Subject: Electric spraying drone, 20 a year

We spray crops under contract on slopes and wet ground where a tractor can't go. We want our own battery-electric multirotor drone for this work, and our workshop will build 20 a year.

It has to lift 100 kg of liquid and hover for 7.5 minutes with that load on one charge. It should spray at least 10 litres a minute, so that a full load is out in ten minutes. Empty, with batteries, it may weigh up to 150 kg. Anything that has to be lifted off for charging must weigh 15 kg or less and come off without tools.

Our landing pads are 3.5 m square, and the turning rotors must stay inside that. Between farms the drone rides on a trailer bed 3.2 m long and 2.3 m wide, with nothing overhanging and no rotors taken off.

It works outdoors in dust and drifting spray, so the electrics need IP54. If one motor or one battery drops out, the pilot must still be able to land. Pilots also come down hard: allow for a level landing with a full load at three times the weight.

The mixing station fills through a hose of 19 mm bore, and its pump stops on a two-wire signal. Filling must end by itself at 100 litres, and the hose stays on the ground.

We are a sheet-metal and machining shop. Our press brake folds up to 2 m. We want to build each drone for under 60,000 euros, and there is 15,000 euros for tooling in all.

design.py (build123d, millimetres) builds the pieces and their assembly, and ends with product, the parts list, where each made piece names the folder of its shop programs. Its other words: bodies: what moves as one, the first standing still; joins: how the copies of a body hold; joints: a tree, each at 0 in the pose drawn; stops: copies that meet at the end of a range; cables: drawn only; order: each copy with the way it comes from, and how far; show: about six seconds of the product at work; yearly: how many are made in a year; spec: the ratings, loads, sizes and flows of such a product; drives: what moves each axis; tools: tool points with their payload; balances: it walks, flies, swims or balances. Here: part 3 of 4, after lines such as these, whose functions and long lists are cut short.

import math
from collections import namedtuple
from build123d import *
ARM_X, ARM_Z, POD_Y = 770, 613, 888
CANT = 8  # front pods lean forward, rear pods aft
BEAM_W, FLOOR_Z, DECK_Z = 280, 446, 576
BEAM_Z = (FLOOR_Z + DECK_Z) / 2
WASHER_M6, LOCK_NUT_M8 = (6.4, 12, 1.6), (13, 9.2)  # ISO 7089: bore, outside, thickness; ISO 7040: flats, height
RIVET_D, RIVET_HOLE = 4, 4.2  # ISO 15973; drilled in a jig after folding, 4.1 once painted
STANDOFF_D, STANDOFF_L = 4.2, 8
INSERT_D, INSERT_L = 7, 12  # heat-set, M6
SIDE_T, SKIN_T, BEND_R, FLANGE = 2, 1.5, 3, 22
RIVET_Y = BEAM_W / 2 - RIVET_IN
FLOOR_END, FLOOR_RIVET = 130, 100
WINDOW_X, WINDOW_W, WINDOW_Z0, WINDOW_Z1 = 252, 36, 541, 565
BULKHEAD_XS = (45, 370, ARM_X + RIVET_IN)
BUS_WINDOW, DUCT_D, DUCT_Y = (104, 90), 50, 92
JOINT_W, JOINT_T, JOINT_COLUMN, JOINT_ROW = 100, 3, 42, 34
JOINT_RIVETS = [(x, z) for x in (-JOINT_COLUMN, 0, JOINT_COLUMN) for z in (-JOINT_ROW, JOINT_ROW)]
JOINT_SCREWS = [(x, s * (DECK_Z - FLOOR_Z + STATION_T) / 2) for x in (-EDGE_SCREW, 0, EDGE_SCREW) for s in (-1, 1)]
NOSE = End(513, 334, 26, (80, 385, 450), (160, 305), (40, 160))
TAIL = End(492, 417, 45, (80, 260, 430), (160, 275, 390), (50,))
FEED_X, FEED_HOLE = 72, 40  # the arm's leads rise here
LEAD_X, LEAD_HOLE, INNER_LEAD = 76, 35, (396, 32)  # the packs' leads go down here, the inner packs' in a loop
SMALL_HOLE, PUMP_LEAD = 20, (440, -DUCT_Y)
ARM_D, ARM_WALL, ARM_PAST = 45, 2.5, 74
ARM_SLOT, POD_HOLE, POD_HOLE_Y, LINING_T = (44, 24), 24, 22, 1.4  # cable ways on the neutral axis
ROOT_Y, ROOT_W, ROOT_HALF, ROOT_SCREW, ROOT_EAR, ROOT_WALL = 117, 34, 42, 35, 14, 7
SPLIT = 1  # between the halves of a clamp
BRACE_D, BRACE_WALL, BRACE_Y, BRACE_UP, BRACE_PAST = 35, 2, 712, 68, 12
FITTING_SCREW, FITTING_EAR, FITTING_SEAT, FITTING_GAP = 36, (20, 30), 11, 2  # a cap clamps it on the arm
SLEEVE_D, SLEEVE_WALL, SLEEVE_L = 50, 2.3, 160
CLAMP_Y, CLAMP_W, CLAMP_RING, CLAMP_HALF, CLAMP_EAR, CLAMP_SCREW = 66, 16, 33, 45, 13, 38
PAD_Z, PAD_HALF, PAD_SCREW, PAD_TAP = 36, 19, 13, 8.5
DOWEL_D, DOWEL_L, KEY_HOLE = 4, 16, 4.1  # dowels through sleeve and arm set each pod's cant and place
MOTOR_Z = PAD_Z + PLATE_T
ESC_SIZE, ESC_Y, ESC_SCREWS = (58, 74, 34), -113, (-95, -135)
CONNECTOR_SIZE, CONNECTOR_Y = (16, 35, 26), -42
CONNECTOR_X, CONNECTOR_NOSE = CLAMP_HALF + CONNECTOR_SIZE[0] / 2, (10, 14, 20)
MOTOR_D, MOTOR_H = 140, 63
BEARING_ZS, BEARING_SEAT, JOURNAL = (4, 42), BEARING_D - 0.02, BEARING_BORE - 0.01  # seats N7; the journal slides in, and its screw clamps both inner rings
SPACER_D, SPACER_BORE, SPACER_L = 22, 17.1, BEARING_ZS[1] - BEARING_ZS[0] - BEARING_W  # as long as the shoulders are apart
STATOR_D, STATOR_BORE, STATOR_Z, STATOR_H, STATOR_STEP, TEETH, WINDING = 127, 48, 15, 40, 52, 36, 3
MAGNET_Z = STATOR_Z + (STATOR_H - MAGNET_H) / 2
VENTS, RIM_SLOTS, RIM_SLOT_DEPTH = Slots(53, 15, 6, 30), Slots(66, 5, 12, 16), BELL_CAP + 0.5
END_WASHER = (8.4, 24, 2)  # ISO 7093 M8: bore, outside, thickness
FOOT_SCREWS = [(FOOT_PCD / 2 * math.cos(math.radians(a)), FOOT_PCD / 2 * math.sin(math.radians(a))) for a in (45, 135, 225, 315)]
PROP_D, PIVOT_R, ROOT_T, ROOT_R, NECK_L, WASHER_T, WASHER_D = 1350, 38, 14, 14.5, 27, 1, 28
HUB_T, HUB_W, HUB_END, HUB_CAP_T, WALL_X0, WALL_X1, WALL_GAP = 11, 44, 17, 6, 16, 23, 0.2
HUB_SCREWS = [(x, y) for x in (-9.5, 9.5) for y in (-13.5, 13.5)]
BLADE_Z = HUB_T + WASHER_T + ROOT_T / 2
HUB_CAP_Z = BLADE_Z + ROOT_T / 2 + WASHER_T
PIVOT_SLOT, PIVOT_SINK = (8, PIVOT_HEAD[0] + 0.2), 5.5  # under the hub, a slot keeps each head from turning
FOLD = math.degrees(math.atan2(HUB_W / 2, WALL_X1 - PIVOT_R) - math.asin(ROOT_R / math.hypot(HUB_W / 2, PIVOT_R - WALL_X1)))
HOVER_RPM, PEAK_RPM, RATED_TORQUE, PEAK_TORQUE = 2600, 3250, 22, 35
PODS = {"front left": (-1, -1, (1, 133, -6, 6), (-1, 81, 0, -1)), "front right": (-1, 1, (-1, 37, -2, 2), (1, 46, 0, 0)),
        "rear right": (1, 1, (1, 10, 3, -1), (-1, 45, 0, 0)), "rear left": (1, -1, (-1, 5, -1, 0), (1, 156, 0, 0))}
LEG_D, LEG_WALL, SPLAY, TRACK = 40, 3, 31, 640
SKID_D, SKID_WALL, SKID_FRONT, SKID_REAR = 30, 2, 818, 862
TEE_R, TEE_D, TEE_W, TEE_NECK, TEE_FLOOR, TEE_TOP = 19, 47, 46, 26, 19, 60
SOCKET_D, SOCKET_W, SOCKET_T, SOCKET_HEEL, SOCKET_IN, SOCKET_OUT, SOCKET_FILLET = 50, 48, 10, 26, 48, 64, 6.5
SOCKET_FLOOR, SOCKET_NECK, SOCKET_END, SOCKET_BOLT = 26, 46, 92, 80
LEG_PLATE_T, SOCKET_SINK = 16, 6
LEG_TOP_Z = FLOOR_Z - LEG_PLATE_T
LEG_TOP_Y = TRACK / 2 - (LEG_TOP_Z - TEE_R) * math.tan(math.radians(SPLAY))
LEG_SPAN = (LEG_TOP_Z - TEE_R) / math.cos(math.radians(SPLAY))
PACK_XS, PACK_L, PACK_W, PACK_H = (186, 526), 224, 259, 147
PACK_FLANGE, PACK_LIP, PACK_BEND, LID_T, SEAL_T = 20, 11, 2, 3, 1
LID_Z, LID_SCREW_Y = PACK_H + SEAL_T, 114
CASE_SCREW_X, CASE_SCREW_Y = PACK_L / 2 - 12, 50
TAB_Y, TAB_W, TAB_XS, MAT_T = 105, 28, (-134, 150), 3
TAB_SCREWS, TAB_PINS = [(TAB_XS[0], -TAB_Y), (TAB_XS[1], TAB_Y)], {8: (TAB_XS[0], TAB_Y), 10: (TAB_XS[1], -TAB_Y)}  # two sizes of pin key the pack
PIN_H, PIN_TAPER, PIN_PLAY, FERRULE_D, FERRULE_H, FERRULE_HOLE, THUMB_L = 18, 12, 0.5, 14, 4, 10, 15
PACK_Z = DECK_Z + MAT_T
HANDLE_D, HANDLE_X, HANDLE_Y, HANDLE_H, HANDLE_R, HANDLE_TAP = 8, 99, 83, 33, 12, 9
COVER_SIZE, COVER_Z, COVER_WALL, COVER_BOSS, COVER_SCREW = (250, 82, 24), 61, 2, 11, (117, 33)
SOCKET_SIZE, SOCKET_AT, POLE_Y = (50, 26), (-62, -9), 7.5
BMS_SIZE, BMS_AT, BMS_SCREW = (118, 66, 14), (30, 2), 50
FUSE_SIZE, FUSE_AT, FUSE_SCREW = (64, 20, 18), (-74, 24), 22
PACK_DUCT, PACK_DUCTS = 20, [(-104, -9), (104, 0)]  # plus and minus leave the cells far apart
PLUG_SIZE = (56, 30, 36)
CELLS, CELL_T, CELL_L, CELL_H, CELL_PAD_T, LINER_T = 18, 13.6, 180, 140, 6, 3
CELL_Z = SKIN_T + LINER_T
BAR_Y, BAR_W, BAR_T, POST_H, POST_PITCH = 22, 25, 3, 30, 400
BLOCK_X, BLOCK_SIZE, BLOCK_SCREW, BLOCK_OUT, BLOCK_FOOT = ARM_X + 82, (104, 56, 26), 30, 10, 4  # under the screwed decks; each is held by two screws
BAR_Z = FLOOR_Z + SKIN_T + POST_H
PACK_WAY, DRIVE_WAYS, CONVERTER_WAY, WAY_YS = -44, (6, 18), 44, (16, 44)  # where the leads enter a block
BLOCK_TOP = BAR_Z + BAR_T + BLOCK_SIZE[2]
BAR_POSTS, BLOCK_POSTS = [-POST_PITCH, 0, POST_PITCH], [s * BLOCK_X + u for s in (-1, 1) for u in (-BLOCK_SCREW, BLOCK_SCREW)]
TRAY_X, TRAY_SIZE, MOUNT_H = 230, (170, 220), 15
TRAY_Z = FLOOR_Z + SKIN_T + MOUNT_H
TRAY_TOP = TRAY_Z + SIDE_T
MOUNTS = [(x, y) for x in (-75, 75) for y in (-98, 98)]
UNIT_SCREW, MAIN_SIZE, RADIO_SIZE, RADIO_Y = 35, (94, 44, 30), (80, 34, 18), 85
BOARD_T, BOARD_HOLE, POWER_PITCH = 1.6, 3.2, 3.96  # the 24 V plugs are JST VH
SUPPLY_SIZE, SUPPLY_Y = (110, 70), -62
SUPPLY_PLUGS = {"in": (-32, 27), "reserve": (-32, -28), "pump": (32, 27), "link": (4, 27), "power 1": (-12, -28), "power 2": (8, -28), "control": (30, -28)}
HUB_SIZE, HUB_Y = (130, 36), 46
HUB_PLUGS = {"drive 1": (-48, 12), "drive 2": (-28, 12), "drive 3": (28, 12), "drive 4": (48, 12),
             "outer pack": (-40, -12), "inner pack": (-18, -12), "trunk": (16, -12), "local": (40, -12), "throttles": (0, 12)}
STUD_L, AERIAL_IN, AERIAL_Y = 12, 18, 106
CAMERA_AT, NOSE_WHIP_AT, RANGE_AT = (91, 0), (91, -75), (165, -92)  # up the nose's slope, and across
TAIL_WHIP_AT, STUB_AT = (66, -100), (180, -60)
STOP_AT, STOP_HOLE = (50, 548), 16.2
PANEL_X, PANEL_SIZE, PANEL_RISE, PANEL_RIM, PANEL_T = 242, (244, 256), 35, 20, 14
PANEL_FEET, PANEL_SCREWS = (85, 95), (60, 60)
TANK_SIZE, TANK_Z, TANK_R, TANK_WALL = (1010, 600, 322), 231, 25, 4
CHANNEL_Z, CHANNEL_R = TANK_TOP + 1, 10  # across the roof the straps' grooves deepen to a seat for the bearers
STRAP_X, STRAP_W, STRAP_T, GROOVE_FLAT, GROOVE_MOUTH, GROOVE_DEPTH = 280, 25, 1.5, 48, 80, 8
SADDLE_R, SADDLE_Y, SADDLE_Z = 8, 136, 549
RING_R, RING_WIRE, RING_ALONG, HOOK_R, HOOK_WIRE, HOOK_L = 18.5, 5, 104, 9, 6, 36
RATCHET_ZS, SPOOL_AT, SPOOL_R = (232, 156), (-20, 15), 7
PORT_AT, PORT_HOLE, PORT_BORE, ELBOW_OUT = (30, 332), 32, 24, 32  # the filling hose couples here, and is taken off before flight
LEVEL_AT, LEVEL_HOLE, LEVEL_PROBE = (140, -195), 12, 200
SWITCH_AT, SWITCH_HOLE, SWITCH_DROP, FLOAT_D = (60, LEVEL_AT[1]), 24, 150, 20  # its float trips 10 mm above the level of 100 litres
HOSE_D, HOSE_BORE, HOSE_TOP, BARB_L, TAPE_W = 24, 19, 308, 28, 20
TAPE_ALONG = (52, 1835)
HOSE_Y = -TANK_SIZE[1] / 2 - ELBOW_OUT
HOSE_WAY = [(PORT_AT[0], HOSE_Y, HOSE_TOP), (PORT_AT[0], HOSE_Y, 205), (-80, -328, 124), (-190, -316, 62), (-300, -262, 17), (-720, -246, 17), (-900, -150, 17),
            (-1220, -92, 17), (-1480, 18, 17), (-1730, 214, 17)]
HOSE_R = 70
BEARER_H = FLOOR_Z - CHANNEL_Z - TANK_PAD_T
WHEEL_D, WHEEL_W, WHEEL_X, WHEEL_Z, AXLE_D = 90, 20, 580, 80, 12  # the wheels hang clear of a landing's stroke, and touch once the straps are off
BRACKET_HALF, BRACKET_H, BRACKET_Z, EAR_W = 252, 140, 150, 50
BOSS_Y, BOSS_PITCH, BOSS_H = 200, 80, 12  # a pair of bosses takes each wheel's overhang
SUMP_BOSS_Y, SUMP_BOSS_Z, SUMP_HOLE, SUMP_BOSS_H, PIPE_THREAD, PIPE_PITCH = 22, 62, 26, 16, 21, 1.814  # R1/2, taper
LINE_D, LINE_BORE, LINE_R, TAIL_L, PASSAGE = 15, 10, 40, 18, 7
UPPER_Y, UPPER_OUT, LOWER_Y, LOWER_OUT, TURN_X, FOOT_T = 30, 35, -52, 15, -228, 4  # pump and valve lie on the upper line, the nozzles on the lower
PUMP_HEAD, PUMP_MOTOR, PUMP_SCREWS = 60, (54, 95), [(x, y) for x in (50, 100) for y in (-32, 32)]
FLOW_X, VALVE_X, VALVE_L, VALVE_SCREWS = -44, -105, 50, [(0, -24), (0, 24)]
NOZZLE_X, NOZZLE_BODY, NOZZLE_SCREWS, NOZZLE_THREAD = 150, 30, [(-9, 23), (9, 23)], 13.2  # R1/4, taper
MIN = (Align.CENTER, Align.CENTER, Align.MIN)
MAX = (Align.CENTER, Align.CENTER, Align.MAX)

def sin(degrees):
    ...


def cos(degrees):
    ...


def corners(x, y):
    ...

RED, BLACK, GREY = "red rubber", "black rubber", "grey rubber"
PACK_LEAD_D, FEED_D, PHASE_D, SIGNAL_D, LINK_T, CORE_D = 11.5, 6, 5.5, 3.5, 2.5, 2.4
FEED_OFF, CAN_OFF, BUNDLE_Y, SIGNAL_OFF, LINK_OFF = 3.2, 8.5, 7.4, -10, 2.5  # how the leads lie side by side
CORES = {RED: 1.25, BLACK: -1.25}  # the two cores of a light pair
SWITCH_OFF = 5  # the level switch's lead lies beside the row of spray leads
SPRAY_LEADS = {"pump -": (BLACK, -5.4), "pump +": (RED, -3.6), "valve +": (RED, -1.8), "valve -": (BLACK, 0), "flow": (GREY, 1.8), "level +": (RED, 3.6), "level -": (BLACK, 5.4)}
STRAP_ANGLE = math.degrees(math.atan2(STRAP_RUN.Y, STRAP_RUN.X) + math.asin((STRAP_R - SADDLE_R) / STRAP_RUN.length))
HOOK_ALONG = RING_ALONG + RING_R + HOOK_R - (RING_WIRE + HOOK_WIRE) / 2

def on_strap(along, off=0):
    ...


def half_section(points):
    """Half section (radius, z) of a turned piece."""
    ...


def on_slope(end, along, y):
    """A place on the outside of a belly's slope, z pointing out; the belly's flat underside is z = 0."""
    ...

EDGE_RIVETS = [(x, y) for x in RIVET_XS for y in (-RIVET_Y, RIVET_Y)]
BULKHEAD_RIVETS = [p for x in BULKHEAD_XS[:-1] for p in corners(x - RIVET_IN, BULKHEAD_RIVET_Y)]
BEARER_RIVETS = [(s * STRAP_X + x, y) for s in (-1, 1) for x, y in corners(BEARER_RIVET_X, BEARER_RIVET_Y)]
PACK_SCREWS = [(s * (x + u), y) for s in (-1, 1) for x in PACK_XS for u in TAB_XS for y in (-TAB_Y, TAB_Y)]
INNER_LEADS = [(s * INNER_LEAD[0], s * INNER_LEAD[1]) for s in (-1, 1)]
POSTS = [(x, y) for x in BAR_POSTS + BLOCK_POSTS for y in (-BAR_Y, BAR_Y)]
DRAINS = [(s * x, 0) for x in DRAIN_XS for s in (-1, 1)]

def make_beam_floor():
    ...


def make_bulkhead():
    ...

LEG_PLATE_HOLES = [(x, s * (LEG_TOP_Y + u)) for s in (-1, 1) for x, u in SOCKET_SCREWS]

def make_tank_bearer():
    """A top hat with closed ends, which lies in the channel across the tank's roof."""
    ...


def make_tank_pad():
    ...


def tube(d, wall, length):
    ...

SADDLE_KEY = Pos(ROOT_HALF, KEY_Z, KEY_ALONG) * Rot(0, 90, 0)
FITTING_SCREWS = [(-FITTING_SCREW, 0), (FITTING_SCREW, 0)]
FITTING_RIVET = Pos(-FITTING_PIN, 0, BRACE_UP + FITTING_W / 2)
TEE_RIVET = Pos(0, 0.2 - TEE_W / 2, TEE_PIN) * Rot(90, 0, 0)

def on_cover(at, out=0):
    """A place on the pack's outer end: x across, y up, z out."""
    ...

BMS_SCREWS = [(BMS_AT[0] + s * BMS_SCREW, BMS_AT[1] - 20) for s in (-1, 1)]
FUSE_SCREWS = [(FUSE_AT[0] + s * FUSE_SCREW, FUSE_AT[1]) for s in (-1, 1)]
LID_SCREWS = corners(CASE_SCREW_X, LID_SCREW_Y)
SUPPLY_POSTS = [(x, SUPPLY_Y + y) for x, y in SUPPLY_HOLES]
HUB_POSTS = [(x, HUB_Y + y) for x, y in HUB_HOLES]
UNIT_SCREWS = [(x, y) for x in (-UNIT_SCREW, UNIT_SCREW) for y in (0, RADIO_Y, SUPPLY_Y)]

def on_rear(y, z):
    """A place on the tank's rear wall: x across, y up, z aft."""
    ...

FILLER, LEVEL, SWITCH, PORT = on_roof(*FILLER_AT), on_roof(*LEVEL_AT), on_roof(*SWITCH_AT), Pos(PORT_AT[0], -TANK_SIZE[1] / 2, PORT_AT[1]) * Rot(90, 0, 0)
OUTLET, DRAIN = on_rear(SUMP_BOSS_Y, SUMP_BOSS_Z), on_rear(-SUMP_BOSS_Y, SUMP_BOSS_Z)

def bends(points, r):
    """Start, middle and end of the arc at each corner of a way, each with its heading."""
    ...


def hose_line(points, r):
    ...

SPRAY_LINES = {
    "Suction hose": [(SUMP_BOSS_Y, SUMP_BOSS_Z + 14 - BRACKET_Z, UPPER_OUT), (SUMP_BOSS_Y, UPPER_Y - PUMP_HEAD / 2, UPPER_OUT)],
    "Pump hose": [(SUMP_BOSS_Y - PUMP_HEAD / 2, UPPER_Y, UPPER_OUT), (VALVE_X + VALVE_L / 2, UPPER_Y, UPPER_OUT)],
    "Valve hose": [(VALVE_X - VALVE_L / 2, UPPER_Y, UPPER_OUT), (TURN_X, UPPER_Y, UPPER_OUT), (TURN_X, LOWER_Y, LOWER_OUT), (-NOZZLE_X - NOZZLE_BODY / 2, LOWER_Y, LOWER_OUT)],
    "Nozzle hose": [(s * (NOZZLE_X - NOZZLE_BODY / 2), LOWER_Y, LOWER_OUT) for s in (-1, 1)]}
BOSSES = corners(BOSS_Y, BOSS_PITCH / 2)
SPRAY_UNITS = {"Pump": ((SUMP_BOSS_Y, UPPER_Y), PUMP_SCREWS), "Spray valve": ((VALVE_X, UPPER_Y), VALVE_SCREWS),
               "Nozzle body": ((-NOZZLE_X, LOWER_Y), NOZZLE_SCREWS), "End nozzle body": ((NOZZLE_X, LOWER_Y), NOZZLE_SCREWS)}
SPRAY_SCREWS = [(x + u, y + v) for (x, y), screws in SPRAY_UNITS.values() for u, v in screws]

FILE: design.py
def make_dowel():
    with BuildPart() as pin:
        Cylinder(DOWEL_D / 2, DOWEL_L, align=MIN)
        chamfer(pin.edges().filter_by(GeomType.CIRCLE), 0.4)
    return pin.part


def make_insert():
    with BuildPart() as insert:
        Cylinder(INSERT_D / 2, INSERT_L, align=MAX)
        Hole(6 / 2)
    return insert.part


def make_standoff():
    return tube(STANDOFF_D, (STANDOFF_D - 3) / 2, STANDOFF_L)


def make_rivet(grip):
    """A blind rivet as set."""
    r = RIVET_D / 2
    with BuildPart() as rivet:
        revolve(half_section([(0, 1.7), (1.3, 1.7), (2.9, 1.35), (4.2, 0.6), (4.2, 0), (r, 0), (r, -grip), (2.9, -grip - 0.6), (2.9, -grip - 2), (r, -grip - 4.5), (0, -grip - 4.5)]), Axis.Z)
    return rivet.part


# Where each copy goes, how it is held, and the order of assembly

PLACES, JOINS, ORDER, JOINTS, STOPS, DRIVES, CABLES, BODIES = {}, [], [], [], [], [], [], {"frame": []}
UP, DOWN, FLIP = (0, 0, 1), (0, 0, -1), Rot(180, 0, 0)
STATIONS = (Rot(0, 0, 180) * Pos(ARM_X, 0, 0), Pos(ARM_X, 0, 0))
SIDES = [Plane(origin=(0, s * BEAM_W / 2, BEAM_Z), x_dir=(s, 0, 0), z_dir=(0, -s, 0)).location for s in (-1, 1)]


def spot(place, point=(0, 0, 0)):
    return [round(v, 3) for v in (place * Pos(*point)).position]


def heading(place, way=UP):
    return [round(v, 5) + 0.0 for v in ((place * Pos(*way)).position - place.position).normalized()]


def put(piece, places):
    """Places copies of a piece, and gives their names."""
    had = PLACES.setdefault(piece, [])
    had += places
    return [f"{piece}-{k + 1}" for k in range(len(had) - len(places), len(had))]


def fit(steps, piece, places, way=UP, travel=40, join=None, **how):
    """Places copies, each coming in from its own side `way`; join is (the copy that holds them, the kind of join)."""
    places = places if isinstance(places, list) else [places]
    names, ways = put(piece, places), {}
    for name, place in zip(names, places):
        ways.setdefault(tuple(heading(place, way)), []).append(name)
    steps += [{"put": some, **(how or {"from": list(side), "travel": travel})} for side, some in ways.items()]
    JOINS.extend([name, *join] for name in names if join)
    return names if len(names) > 1 else names[0]


def bring(steps, name, group, place=Pos(), way=UP, travel=150, **how):
    """Puts in a group that was built aside."""
    steps += [{"group": name, "steps": group}, {"put": ["@" + name], **(how or {"from": heading(place, way), "travel": travel})}]


def above(place, points, z=0, turn=Pos()):
    return [place * Pos(x, y, z) * turn for x, y in points]


def lay_beam():
    floor = fit(ORDER, "Beam floor", Pos(0, 0, FLOOR_Z))
    for s in (-1, 1):
        fit(ORDER, "Bulkhead", [Plane(origin=(s * x, 0, BEAM_Z), x_dir=(0, -s, 0), z_dir=(-s, 0, 0)).location for x in BULKHEAD_XS], (0, 1, 0), 150)
    fit(ORDER, "Rivet", above(Pos(), BULKHEAD_RIVETS, FLOOR_Z, FLIP))
    fit(ORDER, "Floor grommet", Pos(*PUMP_LEAD, FLOOR_Z + SKIN_T), join=(floor, "snap"))
    fit(ORDER, "Drain valve", above(Pos(), DRAINS, FLOOR_Z + SKIN_T), join=(floor, "snap"))
    fit(ORDER, "Insulator", above(Pos(), POSTS, FLOOR_Z + SKIN_T))
    fit(ORDER, "Insulator screw", above(Pos(), POSTS, FLOOR_Z, FLIP))
    fit(ORDER, "Busbar", [Pos(0, s * BAR_Y, BAR_Z) for s in (-1, 1)], (1, 0, 0), 1850)
    fit(ORDER, "Fuse block", [Pos(s * BLOCK_X, BAR_Y, BAR_Z + BAR_T) for s in (-1, 1)])
    fit(ORDER, "Terminal block", [Pos(s * BLOCK_X, -BAR_Y, BAR_Z + BAR_T) * Rot(0, 0, 180) for s in (-1, 1)])
    fit(ORDER, "Terminal screw", above(Pos(), [p for p in POSTS if p[0] in BLOCK_POSTS], BAR_Z + BAR_T + BLOCK_FOOT))
    fit(ORDER, "Insulator screw", above(Pos(), [p for p in POSTS if p[0] in BAR_POSTS], BAR_Z + BAR_T))
    sides = [fit(ORDER, "Beam side", SIDES[0], DOWN, 60)]
    saddles = fit(ORDER, "Strap saddle", [Pos(x, 0, SADDLE_Z) for x in (-WINDOW_X, WINDOW_X)], (0, 1, 0), 300)
    sides.append(fit(ORDER, "Beam side", SIDES[1], DOWN, 60))
    JOINS.extend([saddle, side, "glue"] for saddle in saddles for side in sides)  # bedded in sealant
    group = []
    deck = fit(group, "Beam deck", Pos(0, 0, DECK_Z - SKIN_T))
    fit(group, "Pack nut", above(Pos(), PACK_SCREWS, DECK_Z - SKIN_T, FLIP), join=(deck, "press"))
    fit(group, "Lead grommet", [Pos(x, y, DECK_Z) * Rot(0, 0, 180 * (x < 0)) for x, y in INNER_LEADS], join=(deck, "snap"))
    fit(group, "Pack mat", [Pos(s * (x + sum(TAB_XS) / 2), y, DECK_Z) for s in (-1, 1) for x in PACK_XS for y in (-TAB_Y, TAB_Y)], join=(deck, "glue"))
    bring(ORDER, "deck", group)
    fit(ORDER, "Rivet", above(Pos(), EDGE_RIVETS + BULKHEAD_RIVETS, DECK_Z) + above(Pos(), EDGE_RIVETS, FLOOR_Z, FLIP))
    for s in (-1, 1):
        bearer = fit(ORDER, "Tank bearer", Pos(s * STRAP_X, 0, FLOOR_Z - BEARER_H), DOWN)
        fit(ORDER, "Tank pad", Pos(s * STRAP_X, 0, CHANNEL_Z), DOWN, join=(bearer, "glue"))
    fit(ORDER, "Rivet", above(Pos(), BEARER_RIVETS, FLOOR_Z - SIDE_T, FLIP))
    for name, end, station in zip(("Nose", "Tail"), (NOSE, TAIL), STATIONS):
        for s in (-1, 1):
            group, place = [], station * SIDES[s > 0]
            side = fit(group, f"{name} side {'left' if (s > 0) == (end is NOSE) else 'right'}", place)
            fit(group, "Deck nut", above(station, [(x, s * RIVET_Y) for x in end.screws], DECK_Z - SKIN_T - SIDE_T, FLIP), travel=12, join=(side, "press"))
            bring(ORDER, f"{name.lower()} side {(s + 3) // 2}", group, place, DOWN, 60)
            fit(ORDER, "Rivet", station * Pos(FLOOR_RIVET, s * RIVET_Y, FLOOR_Z) * FLIP)
            outside = place * FLIP
            fit(ORDER, "Joint plate", outside)
            fit(ORDER, "Joint rivet", above(outside, [p for p in JOINT_RIVETS if p[0]], JOINT_T))
            fit(ORDER, "Bulkhead rivet", above(outside, [p for p in JOINT_RIVETS if not p[0]], JOINT_T))
        fit(ORDER, "Arm plate", station * Pos(0, 0, DECK_Z))
        group = []
        fit(group, "Leg plate", station * Pos(0, 0, LEG_TOP_Z))
        fit(group, "Leg socket", [down_leg(spot(station)[0], s) for s in (-1, 1)], (0, -sin(SPLAY), cos(SPLAY)), 60)
        fit(group, "Socket screw", above(station, LEG_PLATE_HOLES, FLOOR_Z - SOCKET_SINK))
        bring(ORDER, f"{name.lower()} leg plate", group, way=DOWN)
        fit(ORDER, "Joint screw", [station * side * FLIP * Pos(x, y, JOINT_T) for side in SIDES for x, y in JOINT_SCREWS])


def down_leg(x, s):
    """At the top of a leg, z along it and y outboard."""
    return Plane(origin=(x, s * LEG_TOP_Y, LEG_TOP_Z), x_dir=(-s, 0, 0), z_dir=(0, s * sin(SPLAY), -cos(SPLAY))).location


def lay_gear():
    for s in (-1, 1):
        group, along = [], Pos(-SKID_FRONT, s * TRACK / 2, TEE_R) * Rot(0, 90, 0)
        skid = fit(group, "Skid", along)
        for x in (-ARM_X, ARM_X):
            foot = down_leg(x, s) * Pos(0, 0, LEG_SPAN) * FLIP
            tee = fit(group, "Skid tee", foot, (-s * x, 0, 0), 130, join=(skid, "glue"))
            leg = fit(group, "Leg", down_leg(x, s) * Pos(0, 0, SOCKET_FLOOR), DOWN, 60, join=(tee, "glue"))
            fit(group, "Tube rivet", foot * TEE_RIVET)
            JOINS.append([leg, f"Leg socket-{1 + (s > 0) + 2 * (x > 0)}", "glue"])
        fit(group, "Skid plug", [along * FLIP, along * Pos(0, 0, SKID_FRONT + SKID_REAR)], join=(skid, "press"))
        bring(ORDER, f"skid {(s + 3) // 2}", group, down_leg(0, s), UP, 90)
        across = [down_leg(x, s) * Pos(0, 0, SOCKET_BOLT) * Rot(0, -90 * s * x / ARM_X, 0) for x in (-ARM_X, ARM_X)]
        fit(ORDER, "Leg bolt", [p * Pos(0, 0, SOCKET_W / 2) for p in across], travel=70)
        fit(ORDER, "Lock nut", [p * FLIP * Pos(0, 0, SOCKET_W / 2) for p in across])


def lay_aerial(steps, piece, place):
    fit(steps, piece, place)
    fit(steps, "Stud nut", place * Pos(0, 0, -SKIN_T) * FLIP, travel=12)


def lay_ends():
    for name, end, station in zip(("Nose", "Tail"), (NOSE, TAIL), STATIONS):
        tray, group, under, top = [], [], station * Pos(0, 0, FLOOR_Z), station * Pos(0, 0, DECK_Z)
        middle = station * Pos(TRAY_X, 0, 0)
        plate = fit(tray, "Avionics tray", middle * Pos(0, 0, TRAY_Z))
        posts = HUB_POSTS + SUPPLY_POSTS * (end is NOSE)
        fit(tray, "Standoff", above(middle, posts, TRAY_Z), DOWN, join=(plate, "press"))
        fit(tray, "Hub board", middle * Pos(0, HUB_Y, TRAY_Z + STANDOFF_L))
        if end is NOSE:
            fit(tray, "Supply board", middle * Pos(0, SUPPLY_Y, TRAY_Z + STANDOFF_L))
        fit(tray, "Small screw", above(middle, posts, TRAY_Z + STANDOFF_L + BOARD_T))
        units = {0: "Flight controller", RADIO_Y: "Radio"} if end is NOSE else {0: "Converter", SUPPLY_Y: "Converter", RADIO_Y: "Radio"}
        for y, unit in units.items():
            fit(tray, unit, middle * Pos(0, y, TRAY_TOP))
        fit(tray, "Small screw", above(middle, [p for p in UNIT_SCREWS if p[1] in units], TRAY_Z, FLIP))
        fit(group, f"{name} belly", under)
        if end is NOSE:
            for piece, at in (("Camera", CAMERA_AT), ("Nose whip", NOSE_WHIP_AT), ("Rangefinder", RANGE_AT)):
                lay_aerial(group, piece, under * on_slope(NOSE, *at))
        else:
            lay_aerial(group, "Elbow whip", under * on_slope(TAIL, *TAIL_WHIP_AT))
            lay_aerial(group, "Stub antenna", under * Pos(*STUB_AT) * FLIP)
        fit(group, "Rubber mount", above(middle, MOUNTS, FLOOR_Z + SKIN_T))
        bring(group, f"{name.lower()} tray", tray, travel=60)
        fit(group, "Mount screw", above(middle, MOUNTS, TRAY_TOP) + above(middle, MOUNTS, FLOOR_Z, FLIP))
        bring(ORDER, f"{name.lower()} belly", group, way=DOWN)
        fit(ORDER, "Rivet", [under * Pos(x, y, 0) * FLIP for x in end.flat_rivets for y in (-RIVET_Y, RIVET_Y)] + [under * on_slope(end, s, y) for s in end.slope_rivets for y in (-RIVET_Y, RIVET_Y)])
        group, far = [], -1 if end is NOSE else 1
        deck = fit(group, f"{name} deck", top)
        fit(group, "Feed grommet", top * Pos(FEED_X, 0, 0), join=(deck, "snap"))
        fit(group, "Edge grommet", top * Pos(LEAD_X, SOCKET_AT[0], 0), join=(deck, "snap"))
        lay_aerial(group, "Positioning antenna", top * Pos(end.length - AERIAL_IN, far * AERIAL_Y, 0))
        lay_aerial(group, "Compass" if end is NOSE else "Tail whip", top * Pos(end.length - AERIAL_IN, -far * AERIAL_Y, 0))
        if end is NOSE:
            panel, middle = [], top * Pos(PANEL_X, 0, 0)
            fit(group, "Link grommet", middle, join=(deck, "snap"))
            fit(panel, "Antenna tray", middle)
            fit(panel, "Link antenna", middle * Pos(0, 0, PANEL_RISE + PANEL_RIM - PANEL_T))
            fit(panel, "Antenna screw", above(middle, corners(*PANEL_SCREWS), PANEL_RISE + PANEL_RIM - PANEL_T - 6, FLIP))
            bring(group, "link antenna", panel, travel=60)
            fit(group, "Tray screw", above(middle, corners(*PANEL_FEET), -SKIN_T, FLIP))
        else:
            face = station * Pos(end.length, *STOP_AT) * Rot(0, 90, 0)
            group.append({"put": put("Stop button", [face]) + put("Stop button head", [face]), "from": heading(face), "travel": 50})
            fit(group, "Stop button nut", face * Pos(0, 0, -SKIN_T) * FLIP)
        bring(ORDER, f"{name.lower()} deck", group, travel=100)
        fit(ORDER, "Deck screw", above(top, [(x, y) for x in end.screws for y in (-RIVET_Y, RIVET_Y)]))


def pod_place(sx, sy):
    """On the arm's axis between the motors of a pair: y outboard, z along the shafts."""
    return Pos(sx * ARM_X, sy * POD_Y, ARM_Z) * Rot(0, sx * CANT, 0) * Rot(0, 0, 90 - 90 * sy)

def lay_arms():
    arms = {}
    for sx, station in zip((-1, 1), STATIONS):
        roots = [station * Pos(0, y, ARM_Z) * Rot(90, 0, 0) for y in (-ROOT_Y, ROOT_Y)]
        saddles = fit(ORDER, "Arm saddle", roots, (0, 1, 0))
        arms[sx] = fit(ORDER, "Arm", station * Pos(0, 0, ARM_Z), travel=80)
        fit(ORDER, "Arm grommet", station * Pos(0, 0, ARM_Z), (1, 0, 0), 15, join=(arms[sx], "glue"))
        fit(ORDER, "Arm key screw", [root * SADDLE_KEY for root in roots], travel=30)
        fit(ORDER, "Arm cap", roots, (0, 1, 0), join=(arms[sx], "clamp"))
        fit(ORDER, "Arm clamp screw", above(station, corners(ROOT_SCREW, ROOT_Y), ARM_Z + ROOT_EAR), travel=60)
        JOINS.extend([saddle, arms[sx], "clamp"] for saddle in saddles)
    for sy in (-1, 1):
        group = []
        brace = fit(group, "Brace", Pos(-ARM_X - BRACE_PAST, sy * BRACE_Y, ARM_Z + BRACE_UP) * Rot(0, 90, 0))
        ends = [station * Pos(0, sx * sy * BRACE_Y, ARM_Z) for sx, station in zip((-1, 1), STATIONS)]
        fittings = fit(group, "Brace fitting", ends, (1, 0, 0), 100, join=(brace, "glue"))
        for end, fitting, arm in zip(ends, fittings, arms.values()):
            fit(group, "Brace insert", above(end, FITTING_SCREWS, FITTING_GAP / 2, FLIP), join=(fitting, "press"))
            JOINS.append([fitting, arm, "clamp"])
        fit(group, "Tube rivet", [end * FITTING_RIVET for end in ends])
        bring(ORDER, f"brace {(sy + 3) // 2}", group, travel=100)
        for end, arm in zip(ends, arms.values()):
            fit(ORDER, "Brace cap", end, DOWN, join=(arm, "clamp"))
            fit(ORDER, "Washer", above(end, FITTING_SCREWS, -FITTING_SEAT, FLIP))
            fit(ORDER, "Brace screw", above(end, FITTING_SCREWS, -FITTING_SEAT - WASHER_M6[2], FLIP))
    for name, (sx, sy, upper, lower) in PODS.items():
        pod = pod_place(sx, sy)
        sleeve = fit(ORDER, "Pod sleeve", pod * Pos(0, ARM_PAST, 0) * Rot(90, 0, 0), DOWN, SLEEVE_L + 10, join=(arms[sx], "glue"))
        halves = {f"{name} upper": (pod, 1, upper), f"{name} lower": (pod * Rot(0, 180, 0), -1, lower)}
        fit(ORDER, "Pod grommet", [half * Pos(0, POD_HOLE_Y, 0) * Rot(0, 0, 180) for half, *_ in halves.values()], (1, 0, 0), 15, join=(sleeve, "glue"))
        clamps = [lay_drive(rotor, half, sleeve, level * setting[1]) for rotor, (half, level, setting) in halves.items()]
        for (rotor, (half, level, setting)), clamp in zip(halves.items(), clamps):
            fit(ORDER, "Pod clamp screw", above(half, [(CLAMP_SCREW, y) for y in (-CLAMP_Y, CLAMP_Y)], CLAMP_EAR + SPLIT / 2), travel=26)
            middle = half * Pos(-CONNECTOR_X, CONNECTOR_Y, 0)
            socket = fit(ORDER, "Drive socket", middle * Rot(0, 0, 180), (1, 0, 0), join=(clamp, "glue"))  # on foam tape, which is left out
            fit(ORDER, "Drive plug", middle, (0, 1, 0), join=(socket, "press"))
        for rotor, (half, level, setting) in halves.items():
            lay_propeller(rotor, half, level, setting)


def spun(half, angle):
    """The rotor's own place: at the motor's foot, turned to the hub's angle."""
    return half * Pos(0, 0, MOTOR_Z) * Rot(0, 0, angle)


def lay_drive(rotor, half, sleeve, angle):
    """Half a pod: motor and controller on their plate, with a half of each clamp. Gives the inboard clamp."""
    foot, turning, motor, bell_group, group = half * Pos(0, 0, MOTOR_Z), spun(half, angle), [], [], []
    base = fit(motor, "Motor base", foot)
    inner = []
    for z, way in zip(BEARING_ZS, (DOWN, UP)):
        if inner:
            inner.append(fit(motor, "Bearing spacer", foot * Pos(0, 0, z - SPACER_L), travel=45))
        rings = put("Bearing outer ring", [foot * Pos(0, 0, z)]) + put("Bearing inner ring", [foot * Pos(0, 0, z)])
        motor.append({"put": rings, "from": heading(foot, way), "travel": 25})
        JOINS.append([rings[0], base, "press"])
        inner.append(rings[1])
    stator = fit(motor, "Stator", foot * Pos(0, 0, STATOR_Z), join=(base, "glue"))
    bell = fit(bell_group, "Motor bell", turning)
    magnets = fit(bell_group, "Magnet ring", turning * Pos(0, 0, MAGNET_Z), DOWN, 45, join=(bell, "glue"))
    shaft = fit(bell_group, "Motor shaft", turning, travel=70, join=(bell, "press"))
    bring(motor, f"{rotor} bell", bell_group, foot, travel=70)
    inner += [fit(motor, piece, turning * Pos(0, 0, z) * FLIP, travel=25) for piece, z in (("Shaft washer", BEARING_ZS[0]), ("Shaft screw", BEARING_ZS[0] - END_WASHER[2]))]
    fit(group, "Motor plate", half * Pos(0, 0, PAD_Z))
    clamps = fit(group, "Pod clamp", [half * Pos(0, y, 0) * Rot(90, 0, 0) for y in (-CLAMP_Y, CLAMP_Y)], (0, -1, 0), join=(sleeve, "clamp"))
    fit(group, "Plate screw", above(half, corners(PAD_SCREW, CLAMP_Y), MOTOR_Z))
    fit(group, "Pod dowel", half * Pos(0, CLAMP_Y, PAD_Z) * FLIP, travel=20, join=(clamps[1], "press"))
    bring(group, f"{rotor} motor", motor, foot, travel=30)
    fit(group, "Motor screw", above(half, FOOT_SCREWS, PAD_Z, FLIP))
    fit(group, "Speed controller", foot * Pos(0, ESC_Y, 0))
    fit(group, "Joint screw", above(half, [(0, y) for y in ESC_SCREWS], PAD_Z, FLIP))
    bring(ORDER, f"{rotor} drive", group, half, travel=100)
    BODIES[f"{rotor} rotor"] = [bell, magnets, shaft, *inner]
    DRIVES.append({"joint": f"{rotor} rotor", "by": [stator, magnets], "rated": RATED_TORQUE, "peak": PEAK_TORQUE, "speed": PEAK_RPM * 6})
    return clamps[0]


def lay_propeller(rotor, half, level, setting):
    hand, angle, *folds = setting
    top, body = spun(half, level * angle) * Pos(0, 0, MOTOR_H), BODIES[f"{rotor} rotor"]
    JOINTS.append({"name": f"{rotor} rotor", "type": "hinge", "on": "frame", "moves": f"{rotor} rotor", "at": spot(top), "axis": heading(top, (0, 0, level * hand))})
    group, pivots = [], [top * Rot(0, 0, a) * Pos(PIVOT_R, 0, 0) for a in (0, 180)]
    hub = fit(group, "Propeller hub", top)
    body += [hub, *fit(group, "Pivot bolt", [p * Pos(0, 0, PIVOT_SINK) * FLIP for p in pivots], travel=50)]
    washers = fit(group, "Blade washer", [p * Pos(0, 0, HUB_T) for p in pivots])
    for k, (pivot, fold, washer) in enumerate(zip(pivots, folds, washers), 1):
        name, place = f"{rotor} blade {k}", pivot * Pos(0, 0, BLADE_Z) * Rot(90 - 90 * level, 0, 0) * Rot(0, 0, fold)
        BODIES[name] = [fit(group, "Blade anticlockwise" if hand > 0 else "Blade clockwise", place, (0, 0, level), 60)]
        ends = [round(s * FOLD - fold, 1) for s in (-1, 1)]
        JOINTS.append({"name": name, "type": "hinge", "on": f"{rotor} rotor", "moves": name, "at": spot(place), "axis": heading(place), "range": ends, "holds_by": [washer, BODIES[name][0]]})
        STOPS.extend({"joint": name, "at": at, "between": [BODIES[name][0], hub]} for at in ends)
    body += washers + fit(group, "Blade washer", [p * Pos(0, 0, HUB_CAP_Z - WASHER_T) for p in pivots])
    body += [fit(group, "Hub cap", top * Pos(0, 0, HUB_CAP_Z)), *fit(group, "Pivot nut", [p * Pos(0, 0, HUB_CAP_Z + HUB_CAP_T) for p in pivots])]
    bring(ORDER, f"{rotor} propeller", group, top, travel=60)
    body += fit(ORDER, "Hub screw", above(top, HUB_SCREWS, HUB_T), travel=50)


PACKS = [Rot(0, 0, 90 - 90 * s) * Pos(x, 0, PACK_Z) for s, x in ((-1, PACK_XS[1]), (-1, PACK_XS[0]), (1, PACK_XS[0]), (1, PACK_XS[1]))]
DARK_PACK = 3  # this one is painted the other way round


def lay_packs():
    for name, (d, at) in zip(("Small guide pin", "Large guide pin"), TAB_PINS.items()):
        fit(ORDER, name, [pack * Pos(*at, -MAT_T) for pack in PACKS])
    for k, pack in enumerate(PACKS, 1):
        group, top, cells = [], [], []
        case, front, lid, cover = ("Dark pack case", "Dark pack front", "Orange pack lid", "Orange pack cover") if k == DARK_PACK else ("Pack case", "Pack front", "Pack lid", "Pack cover")
        tray = fit(group, case, pack)
        fit(group, "Screw ferrule", above(pack, TAB_SCREWS, SKIN_T), travel=10, join=(tray, "press"))
        liner = fit(group, "Cell liner", pack * Pos(0, 0, SKIN_T), travel=160, join=(tray, "glue"))
        stack = fit(cells, "Cell stack", pack * Pos(0, 0, CELL_Z), join=(liner, "glue"))  # on adhesive tape, which is left out; a worn stack is changed with its liner
        middle = pack * Pos(0, 0, CELL_Z + CELL_H / 2)
        fit(cells, "Cell pad", [middle * Pos(0, s * CELLS * CELL_T / 2, 0) * Rot(-90 * s, 0, 0) for s in (-1, 1)], join=(stack, "glue"))
        fit(cells, "End pad", [middle * Rot(0, 0, 90) * Pos(0, s * CELL_L / 2, 0) * Rot(-90 * s, 0, 0) for s in (-1, 1)], join=(stack, "glue"))
        bring(group, f"cells {k}", cells, travel=160)
        for s, name in ((1, front), (-1, "Pack back")):  # the front slides on along the cells' straps
            end, place = [], pack * Plane(origin=(s * PACK_L / 2, 0, 0), x_dir=(0, -s, 0), z_dir=(-s, 0, 0)).location
            panel = fit(end, name, place)
            nuts = above(pack, [(s * CASE_SCREW_X, y) for y in (-CASE_SCREW_Y, CASE_SCREW_Y)], SKIN_T + SIDE_T)
            fit(end, "Case nut", nuts + above(pack, [p for p in LID_SCREWS if s * p[0] > 0], PACK_H - SIDE_T, FLIP), travel=12, join=(panel, "press"))
            if s > 0:
                fit(end, "Cover nut", [pack * on_cover(at, -SIDE_T) * FLIP for at in corners(*COVER_SCREW)], travel=12, join=(panel, "press"))
                fit(end, "Duct grommet", [pack * on_cover(at) for at in PACK_DUCTS], join=(panel, "snap"))
                fit(end, "Battery manager", pack * on_cover(BMS_AT))
                fit(end, "Pack fuse", pack * on_cover(FUSE_AT))
                fit(end, "Small screw", [pack * on_cover(at, -SIDE_T) * FLIP for at in BMS_SCREWS + FUSE_SCREWS])
            way = [[n * v for v in heading(pack, move)] for n, move in ((14, (s, 0, 0)), (FERRULE_H + 1, UP), (12, (s, 0, 0)))]  # over the ferrule
            bring(group, f"{name.lower()} {k}", end, path=way)
        fit(group, "Case screw", above(pack, corners(CASE_SCREW_X, CASE_SCREW_Y), 0, FLIP))
        fit(group, "Pack socket", pack * on_cover(SOCKET_AT))
        fit(group, cover, pack * on_cover((0, 0)))
        fit(group, "Cover screw", [pack * on_cover(at, 4) for at in corners(*COVER_SCREW)])
        plate = fit(top, lid, pack * Pos(0, 0, LID_Z))
        fit(top, "Pack handle", [pack * Pos(x, 0, LID_Z + LID_T) for x in (-HANDLE_X, HANDLE_X)])
        fit(top, "Handle screw", above(pack, corners(HANDLE_X, HANDLE_Y), LID_Z, FLIP))
        fit(top, "Lid seal", pack * Pos(0, 0, PACK_H), DOWN, join=(plate, "glue"))
        bring(group, f"pack lid {k}", top, travel=40)
        fit(group, "Lid screw", above(pack, LID_SCREWS, LID_Z + LID_T))
        bring(ORDER, f"pack {k}", group, travel=200)
    for pack in PACKS:
        fit(ORDER, "Thumb screw", above(pack, TAB_SCREWS, SKIN_T + FERRULE_H), travel=THUMB_L + 2)
    for k, pack in enumerate(PACKS, 1):
        fit(ORDER, "Pack plug", pack * on_cover(SOCKET_AT, COVER_SIZE[2]), join=(f"Pack socket-{k}", "press"), path=[[16 * v for v in heading(pack, (1, 0, 0))], [0, 0, 150]])


REAR = on_rear(0, BRACKET_Z)
SPRAY_SET = REAR * Pos(0, 0, BOSS_H + JOINT_T)
NOZZLES = [SPRAY_SET * Pos(s * NOZZLE_X, LOWER_Y - NOZZLE_BODY / 2, LOWER_OUT) * Rot(90, 0, 0) for s in (-1, 1)]
COUPLER = Plane(origin=HOSE_WAY[-1], x_dir=UP, z_dir=Vector(HOSE_WAY[-1]) - Vector(HOSE_WAY[-2])).location


def lay_spray_set(group):
    """Pickup, strainer, pump, flow sensor, valve and two nozzles, all fast to the tank's rear."""
    bracket, lines = [], {}
    units = [fit(group, "Strainer", OUTLET * Pos(0, 0, SUMP_BOSS_H), travel=50)]
    fit(group, "Pickup hose", Pos(), join=(units[0], "press"), in_place="threaded")  # it is on its tail first, and is fed in through the boss
    plate = fit(bracket, "Wheel bracket", REAR * Pos(0, 0, BOSS_H))
    fit(bracket, "Spray nut", above(REAR, SPRAY_SCREWS, BOSS_H, FLIP), join=(plate, "press"))
    for name, (at, _) in SPRAY_UNITS.items():
        units.append(fit(bracket, name, SPRAY_SET * Pos(*at), (-1, 0, 0) if name == "Spray valve" else UP))
        if name == "Pump":
            lines = {line: fit(bracket, line, SPRAY_SET, way) for line, way in (("Suction hose", (0, -1, 0)), ("Pump hose", (-1, 0, 0)))}
            fit(bracket, "Flow sensor", SPRAY_SET * Pos(FLOW_X, UPPER_Y, UPPER_OUT) * Rot(0, 90, 0), DOWN, 60, join=(lines["Pump hose"], "clamp"))
    fit(bracket, "Spray screw", above(SPRAY_SET, SPRAY_SCREWS, FOOT_T))
    fit(bracket, "Spray nozzle", NOZZLES)
    bring(group, "bracket", bracket, path=[[0, 0, TAIL_L + 2], [100, 0, 0]])  # down onto the strainer's tail
    fit(group, "Bracket screw", above(SPRAY_SET, BOSSES))
    for (name, way), a, b in zip(SPRAY_LINES.items(), units, units[1:]):
        line = lines.get(name) or fit(group, name, SPRAY_SET, in_place="threaded")
        JOINS.extend([line, unit, "press"] for unit in (a, b))  # over barbs, which are left out
        seats = [Plane(origin=end, x_dir=UP, z_dir=Vector(on) - Vector(end)).location for end, on in (way[:2], way[:-3:-1])]
        fit(group, "Ear clip", [SPRAY_SET * seat * Pos(0, 0, TAIL_L / 2) for seat in seats], join=(line, "clamp"), in_place="opened")


def lay_tank():
    group = []
    tank = fit(group, "Tank", Pos(0, 0, TANK_Z))
    fit(group, "Filler neck", FILLER, join=(tank, "weld"))  # these six kinds are spin-welded
    fit(group, "Port boss", PORT, join=(tank, "weld"))
    fit(group, "Level sensor", LEVEL, travel=LEVEL_PROBE + 10, join=(tank, "weld"))
    fit(group, "Level switch", SWITCH, travel=SWITCH_DROP + 20, join=(tank, "weld"))
    fit(group, "Sump boss", [OUTLET, DRAIN], join=(tank, "weld"))
    fit(group, "Wheel boss", above(REAR, BOSSES), join=(tank, "weld"))
    fit(group, "Filler cap", FILLER * Pos(0, 0, 30))
    fit(group, "Drain plug", DRAIN * Pos(0, 0, SUMP_BOSS_H))
    lay_spray_set(group)
    for s, name in ((-1, "left wheel"), (1, "right wheel")):
        axle = Pos(WHEEL_X, s * BRACKET_HALF, WHEEL_Z) * Rot(-90 * s, 0, 0)
        BODIES[name] = [fit(group, "Wheel", axle * Pos(0, 0, WHEEL_W / 2))]
        JOINTS.append({"name": name, "type": "hinge", "on": "frame", "moves": name, "at": spot(axle), "axis": [0, 1, 0]})
        fit(group, "Axle screw", axle, travel=50)
        fit(group, "Axle nut", axle * FLIP * Pos(0, 0, JOINT_T), travel=16)
    bring(ORDER, "tank", group, way=(0, 1, 0), travel=700)  # empty, it passes between the legs and over a skid, along its channels
    for s, z, name in zip((-1, 1), RATCHET_ZS, ("Front", "Rear")):
        hanger = fit(ORDER, "Hanger", Rot(0, 0, 90 - 90 * s) * Pos(STRAP_X, 0, 0), in_place="threaded")
        hooks = []
        for side in (-1, 1):
            origin = on_strap(0, STRAP_T / 2)
            line = Pos(s * STRAP_X, 0, 0) * Rot(0, 0, 90 - 90 * side) * Pos(0, origin.X, origin.Y) * Rot(STRAP_ANGLE, 0, 0)
            ring, hook = put("Strap ring", [line * Pos(0, RING_ALONG, 0)])[0], put("Strap hook", [line * Pos(0, HOOK_ALONG, 0)])[0]
            ORDER.insert(-1, {"put": [ring, hook], "from": heading(line), "travel": 60})
            JOINS.append([hanger, ring, "tie"])  # the ring is opened onto the eye once the hanger is through the beam
            hooks.append(hook)
        ratchet = Pos(s * STRAP_X, GROOVE_DEPTH - STRAP_T - TANK_SIZE[1] / 2, z) * Rot(90, 0, 0)
        ORDER.append({"put": put("Ratchet", [ratchet]) + put("Ratchet handle", [ratchet]), "from": [0, -1, 0], "travel": 60})
        hooks.append(ORDER[-1]["put"][0])
        strap = fit(ORDER, f"{name} strap", Pos(s * STRAP_X, 0, 0), join=(tank, "tie"), in_place="threaded")
        JOINS.extend([strap, hook, "tie"] for hook in hooks)


def lay_hose():
    """The filling hose: it stays on the ground when the aircraft flies."""
    group, line = [], hose_line(HOSE_WAY, HOSE_R)
    filling = fit(group, "Hose", Pos())
    fit(group, "Hose clip", [Pos(PORT_AT[0], HOSE_Y, HOSE_TOP - 12) * Rot(0, 0, 100), COUPLER * Pos(0, 0, -12) * Rot(0, 0, -90)], join=(filling, "clamp"))
    fit(group, "Port elbow", PORT, (0, 1, 0), join=(filling, "press"))  # at both ends the hose is pushed over barbs
    fit(group, "Hose coupler", COUPLER, join=(filling, "press"))
    for name, along in zip(("Hose tape", "Red hose tape"), TAPE_ALONG):
        fit(group, name, Plane(origin=line @ (along / line.length), z_dir=line % (along / line.length)).location, join=(filling, "glue"), in_place="wound")
    bring(ORDER, "filling hose", group, PORT, travel=17)


lay_beam()
lay_ends()
lay_gear()
lay_tank()
lay_hose()
lay_arms()
lay_packs()

#   66.6 V rail: four 18S packs, 165 A each in hover (220 A with one pack out) and 360 A for seconds at full thrust (440 A with all motors at their peak);
#     cells, 300 A fuse, manager (precharge, solid-state switch), socket and plug (300 A, 500 A peak), 35 mm2 silicone leads to the fuse block (plus)
#     and terminal block (minus) at that end. Two insulated busbars tie the ends together.
#   Each of the eight motors: 150 A fuse, which clears a short before a manager trips, 10 mm2 PTFE pair through the arm, drive plug and socket, speed controller,
#     three 10 mm2 PTFE phase leads. At 0.159 N m/A an upper motor takes 125 A in hover (20 N m) and 220 A at its peak. No brake, no encoder.
#   Commands: each controller has a throttle line of its own, through a resistor on the hub board at that end, and the CAN bus as a second path. No supply goes to a pod with them.
#   24 V rails: two converters in the tail, each behind a 10 A fuse. The first feeds the supply board, which feeds the link antenna (1.5 A)
#     and switches pump (3 A) and valve (0.4 A); the second only backs the first 5 V regulator.
#   5 V rails: two regulators on the supply board, 2 A each, to the flight controller; that feeds radios, camera, compass, rangefinder, flow and level sensors.
#   Plugs on the trays: each pin-out has its own series or pin count. JST VH for 24 V: converters 2, link antenna 3, pump and valve 4.
#     JST XA for the rest: 5 V 2, spray commands 3, controllers 4, packs 5, stop button or flight controller 6, trunk 7, throttles 8.
#   On and off: each pack is switched on by its own key and latches, so no lead, plug or 5 V rail keeps it on. It goes off by that key, by the pilot's stop
#     over the radio, or by the stop button. The motors turn only once the pilot arms them.
#   Stop button: one contact closes the plus and one the minus of the four managers' trip inputs, so no single open or shorted core trips a pack.
#     Letting it out starts nothing.
#   Filling: at 100 L the level sensor stops the filling station's pump by the wire along the hose. Above that level, or with that wire plugged in, the controller won't arm.
#     At about 106 L the level switch stops the pump and blocks arming by two contacts of its own.
#   Signal leads of several cores are drawn as one, and the flat straps inside the packs by their thickness
POLES_Y = {RED: BAR_Y, BLACK: -BAR_Y}


def cable(d, finish, points):
    """A lead by the corners of its way, bent at 3.3 diameters."""
    points = [Vector(p) for p in points]
    stations = [(points[0], (points[1] - points[0]).normalized())]
    for point, way in [s for arc in bends(points, 3.3 * d) for s in arc] + [(points[-1], (points[-1] - points[-2]).normalized())]:
        assert (point - stations[-1][0]).dot(way) > -0.01, f"no room for the bend at {point}"
        if (point - stations[-1][0]).length > 0.5:
            stations.append((point, way))
    CABLES.append({"d": d, "finish": finish, "through": [["frame", [round(v, 2) for v in p], [round(v, 4) for v in w]] for p, w in stations]})


def within(place, *points):
    return [spot(place, p) for p in points]


def rise(point, z):
    return (point[0], point[1], z)


def arch(a, b, z, finish=GREY, by=()):
    """A signal lead that rises from a, runs at the height z and comes down on b."""
    cable(SIGNAL_D, finish, [a, rise(a, z), *by, rise(b, z), b])


def on_tray(end, x, y, z):
    return spot(STATIONS[end], (TRAY_X + x, y, z))


def hub_plug(end, name):
    return on_tray(end, HUB_PLUGS[name][0], HUB_Y + HUB_PLUGS[name][1], TRAY_Z + STANDOFF_L + BOARD_T)


def block_way(sx, finish, along, row):
    return sx * (BLOCK_X + along), math.copysign(WAY_YS[row], POLES_Y[finish]), BLOCK_TOP


def supply_plug(name, along=0):
    return on_tray(0, SUPPLY_PLUGS[name][0] + along, SUPPLY_Y + SUPPLY_PLUGS[name][1], TRAY_Z + STANDOFF_L + BOARD_T)


def main_plug(end, x, y):
    return on_tray(end, x, y, TRAY_TOP + MAIN_SIZE[2])


def radio_plug(end, x):
    return on_tray(end, x, RADIO_Y, TRAY_TOP + RADIO_SIZE[2])


def duct(side, z=0):
    """Through the bulkheads, from tail to nose."""
    return [(s * (ARM_X + 50), side * DUCT_Y, BEAM_Z + z) for s in (1, -1)]


def wire_drives():
    for sx, sy, *_ in PODS.values():
        end, pod = sx > 0, pod_place(sx, sy)
        station, s = STATIONS[end], sx * sy
        for level, half in ((1, pod), (-1, pod * Rot(0, 180, 0))):
            a = level * s * FEED_OFF  # keeps this pair on its own side of the tube
            for finish, b in ((RED, FEED_OFF), (BLACK, -FEED_OFF)):
                block = block_way(sx, finish, sy * DRIVE_WAYS[level > 0], 1)
                x, y, z = FEED_X + level * b, s * (BUNDLE_Y + a), ARM_Z + level * b
                cable(FEED_D, finish, [block, rise(block, 526), *within(station, (x, y, 556), (x, y, z), (-a, y, z)),
                                       *within(half, (-FEED_OFF, POD_HOLE_Y, b), (-CONNECTOR_X, POD_HOLE_Y, 2 * b), (-CONNECTOR_X, CONNECTOR_Y + CONNECTOR_SIZE[1], 2 * b))])
                y, z = ESC_Y - 5 + 2 * b, MOTOR_Z + 16
                cable(FEED_D, BLACK, within(half, (-CONNECTOR_X, CONNECTOR_Y - CONNECTOR_SIZE[1], 2 * b), (-CONNECTOR_X, y, 2 * b), (-CONNECTOR_X, y, z), (-ESC_SIZE[0] / 2, y, z)))
            plug, b, y = hub_plug(end, f"drive {2 + s + (level > 0)}"), level * CAN_OFF, ESC_Y + 18
            cable(SIGNAL_D, BLACK, [plug, rise(plug, 545), *within(station, (FEED_X + b, s * BUNDLE_Y, 545), (FEED_X + b, s * BUNDLE_Y, ARM_Z + b), (0, s * BUNDLE_Y, ARM_Z + b)),
                                    *within(half, (0, POD_HOLE_Y, CAN_OFF), (-38, POD_HOLE_Y, CAN_OFF), (-38, -15, 22), (-44, y, 22), (-44, y, 52), (-ESC_SIZE[0] / 2, y, 52))])
            for x in (-7, 0, 7):
                z = MOTOR_Z + 3.1
                cable(PHASE_D, BLACK, within(half, (x, ESC_Y + ESC_SIZE[1] / 2, z), (x, -VENTS.r - 2, z), (x, -VENTS.r + 4, MOTOR_Z + STATOR_Z - WINDING)))


def wire_packs():
    for pack in PACKS:
        sx, outer = (1 if pack.position.X > 0 else -1), abs(pack.position.X) > INNER_LEAD[0]
        back, z, bend = PACK_L / 2 + COVER_SIZE[2] + PLUG_SIZE[2], COVER_Z + SOCKET_AT[1], 3.3 * PACK_LEAD_D
        for finish, dy, dz in ((RED, sx * POLE_Y, 0), (BLACK, -sx * POLE_Y, 0), (GREY, 0, SIGNAL_OFF)):
            start = Vector(spot(pack, (back, SOCKET_AT[0] + dy, z + dz)))
            if outer:
                x, y = sx * (ARM_X + LEAD_X + dz), start.Y
                loop = [start + Vector(16 * sx, 0, 0), (sx * (ARM_X - 8), y, start.Z + 35), (x, y, start.Z + 35)]
            else:  # up and over, which leaves 270 mm free to pull the plug and lay it aside
                x, y, top = sx * (INNER_LEAD[0] + dz), sx * (INNER_LEAD[1] - dy), PACK_Z + z + 2 * bend + POLE_Y + 1 - dy
                loop = [(x, start.Y, start.Z), (x, start.Y, top), (x, y, top)]
            if finish == GREY:
                plug, by = hub_plug(sx > 0, "outer pack" if outer else "inner pack"), [] if outer else [(sx * (INNER_LEAD[0] + 70), sx * DUCT_Y, 520), (sx * (ARM_X + 50), sx * DUCT_Y, 520)]
                cable(SIGNAL_D, BLACK, [start, *loop, (x, y, 535), *by, rise(plug, 535), plug])
            elif outer:
                cable(PACK_LEAD_D, finish, [start, *loop, (x, y, 548), block_way(sx, finish, PACK_WAY, 0)])
            else:
                block = rise(block_way(sx, finish, -BLOCK_SIZE[0] / 2, 1), BLOCK_TOP - BLOCK_SIZE[2] / 2)
                cable(PACK_LEAD_D, finish, [start, *loop, (x, y, 520), (sx * (ARM_X - 150), *block[1:]), block])
        # inside the pack, flat laminated straps: cells, fuse, socket; cells, manager, socket; and the balance lead
        (plus, low), (minus, high), x = *PACK_DUCTS, PACK_L / 2 + 10
        fuse, manager = COVER_Z + FUSE_AT[1] - FUSE_SIZE[1] / 2, BMS_AT[0] + BMS_SIZE[0] / 2
        cable(LINK_T, RED, within(pack, (CELL_L / 2, plus, COVER_Z + low + LINK_OFF), (x, plus, COVER_Z + low + LINK_OFF), (x, plus + 4, fuse)))
        cable(LINK_T, RED, within(pack, (x, SOCKET_AT[0] + 14, fuse), (x, SOCKET_AT[0] + 14, z + SOCKET_SIZE[1] / 2 + 2)))
        for finish, off in ((BLACK, -LINK_OFF), (GREY, LINK_OFF)):
            cable(LINK_T, finish, within(pack, *((u, v, COVER_Z + high + off) for u, v in ((CELL_L / 2, minus), (x, minus), (x, manager)))))
        cable(LINK_T, BLACK, within(pack, (x, manager - BMS_SIZE[0], z), (x, SOCKET_AT[0] + SOCKET_SIZE[0] / 2 + 2, z)))


def wire_avionics():
    for row, (y, name) in enumerate(((0, "in"), (SUPPLY_Y, "reserve"))):
        for finish, off in CORES.items():
            arch(block_way(1, finish, CONVERTER_WAY, row), main_plug(1, -38, y + 8 * off), 526 + 5 * row, finish)
            outlet, pin, z = main_plug(1, -20 + 2 * off, y - 12), supply_plug(name, -math.copysign(POWER_PITCH / 2, off)), 520 + 4 * row + off
            cable(CORE_D, finish, [outlet, rise(outlet, z), *duct(1, 8 - 8 * row + off), rise(pin, z), pin])
    stop = Vector(spot(STATIONS[1], (TAIL.length - 34, *STOP_AT)))
    arch(hub_plug(1, "trunk"), hub_plug(0, "trunk"), 528, GREY, duct(-1, 8))
    arch(hub_plug(1, "throttles"), main_plug(0, -38, 0), 532, GREY, duct(-1, 16))
    arch(hub_plug(0, "throttles"), main_plug(0, -8, 0), 518)
    arch(radio_plug(1, -28), main_plug(0, -38, 12), 524, GREY, duct(-1))
    for name, x in (("power 1", -14), ("power 2", 2), ("control", 18)):
        arch(supply_plug(name), main_plug(0, x, -12), 516)
    arch(hub_plug(0, "local"), main_plug(0, 26, 12), 514)
    arch(radio_plug(0, -28), main_plug(0, -24, 12), 520)
    cable(SIGNAL_D, GREY, [hub_plug(1, "local"), rise(hub_plug(1, "local"), STOP_AT[1]), stop + Vector(-30, 0, 0), stop])
    for plug, y in ((supply_plug("link"), -LINK_OFF), (main_plug(0, -8, 12), LINK_OFF)):  # the link antenna's supply and data
        link = spot(STATIONS[0], (PANEL_X, y, DECK_Z + PANEL_RISE + PANEL_RIM - PANEL_T))
        cable(SIGNAL_D, GREY, [plug, rise(plug, 520), rise(link, 550), link])
    aerials = [("Positioning antenna", 0, radio_plug(0, 0)), ("Positioning antenna", 1, radio_plug(1, 0)), ("Compass", 0, main_plug(0, 38, -12)), ("Camera", 0, main_plug(0, 38, 0)),
               ("Rangefinder", 0, main_plug(0, 38, 12)), ("Nose whip", 0, radio_plug(0, 28)), ("Tail whip", 0, radio_plug(1, 14)), ("Elbow whip", 0, radio_plug(1, 28))]
    for piece, k, plug in aerials:
        tip, away = within(PLACES[piece][k], (0, 0, -STUD_L), (0, 0, -STUD_L - 16))
        cable(SIGNAL_D, BLACK, [tip, away, rise(plug, 545), plug])
    tip, plug = spot(PLACES["Stub antenna"][0], (0, 0, -STUD_L)), radio_plug(1, -14)
    cable(1.2, BLACK, [rise(tip, tip[2] + 0.7), (ARM_X + FLOOR_END + 6, tip[1], tip[2] + 0.7), (ARM_X + FLOOR_END + 6, tip[1], 505), rise(plug, 505), plug])


def wire_spray():
    line, turn, step = hose_line(HOSE_WAY, HOSE_R), 240, 30
    start, by_hose, over = TAPE_ALONG[0] + TAPE_W, PORT_AT[0] + 22, FLOOR_Z - 22
    plugs = [supply_plug("pump", POWER_PITCH * (k - 1.5)) for k in range(4)] + [main_plug(0, 10 + 3 * k, 12) for k in range(3)]
    sockets = {"pump": (SUMP_BOSS_Y + 75, PUMP_MOTOR[0] / 2), "valve": (VALVE_X, 12), "flow": (FLOW_X, 14)}
    for (name, (finish, off)), plug in zip(SPRAY_LEADS.items(), plugs):
        way, unit = [duct(-1, -10)[1], (*PUMP_LEAD, BEAM_Z - 10), (*PUMP_LEAD, over)], name.split()[0]
        if unit == "level":
            way += [(STRAP_X + 70, -165, over), (STRAP_X - 40, LEVEL_AT[1] + 10, over)]
            end = within(LEVEL, (55, CORES[finish], 9), (25, CORES[finish], 9))
        else:
            socket = spot(SPRAY_SET, (sockets[unit][0] + 1.5 * off, UPPER_Y + sockets[unit][1], UPPER_OUT + 30 * (unit == "valve")))
            end = [(socket[0], PUMP_LEAD[1] + 1.5 * off, over + off), rise(socket, BRACKET_Z + BRACKET_H), socket]
        cable(CORE_D, finish, [plug, rise(plug, 510 + off), *(Vector(p) + Vector(off, off, off) for p in way), *end])
    plug, x, y, z = main_plug(0, 21, 12), PUMP_LEAD[0] - SWITCH_OFF, PUMP_LEAD[1] + SWITCH_OFF, FLOOR_Z - 14  # the level switch's own lead to the flight controller
    cable(SIGNAL_D, GREY, [plug, rise(plug, 510), (-ARM_X - 155, y, BEAM_Z - 20), (x, y, BEAM_Z - 20), (x, y, z), (STRAP_X + 66, -155, z), (SWITCH_AT[0] + 50, -155, z),
                           *within(SWITCH, (0, 0, 32), (0, 0, 17))])
    for finish, off in CORES.items():  # from the level sensor by the level switch to the filling station, wound round the hose
        cable(CORE_D, finish, within(LEVEL, (-25, off, 9)) + within(SWITCH, (25, off, 9)))
        out, tape = within(SWITCH, (-25, off, 9), (-45, off, 9)), HOSE_TOP - TAPE_ALONG[0]
        cable(CORE_D, finish, [*out, (by_hose + off, HOSE_Y + 4 - off, out[1][2] - 6), (by_hose + off, HOSE_Y + 4 - off, 290), (by_hose - 8, HOSE_Y - off, tape)])
        wound, side = [], Vector(-1, 0, 0)
        for k in range(int((line.length - start - 40) / step)):
            at = (start + step * k) / line.length
            way = line % at
            side = (side - way * side.dot(way)).normalized()
            wound.append(line @ at + side.rotate(Axis((0, 0, 0), way), 6 * off - step * k * 360 / turn) * (HOSE_D / 2 + 2.3))
        wound.append(Vector(spot(COUPLER, (15, 2 * off, 13))))
        ways = [(b - a).normalized() for a, b in zip([wound[0], *wound], [*wound[1:], wound[-1]])]
        CABLES.append({"d": CORE_D, "finish": finish, "through": [["frame", [round(v, 2) for v in p], [round(v, 4) for v in w]] for p, w in zip(wound, ways)]})


wire_drives()
wire_packs()
wire_avionics()
wire_spray()


def copies(piece, shape):
    return [place * shape for place in PLACES[piece]]


if __name__ == "__main__":
    assembly = Compound(children=[
        *copies("Beam floor", make_beam_floor()),  # Beam floor
        *copies("Bulkhead", make_bulkhead()),  # Bulkhead
        *copies("Tank bearer", make_tank_bearer()),  # Tank bearer
        *copies("Tank pad", make_tank_pad()),  # Tank pad
        *copies("Rivet", make_rivet(SKIN_T + SIDE_T)),  # Rivet
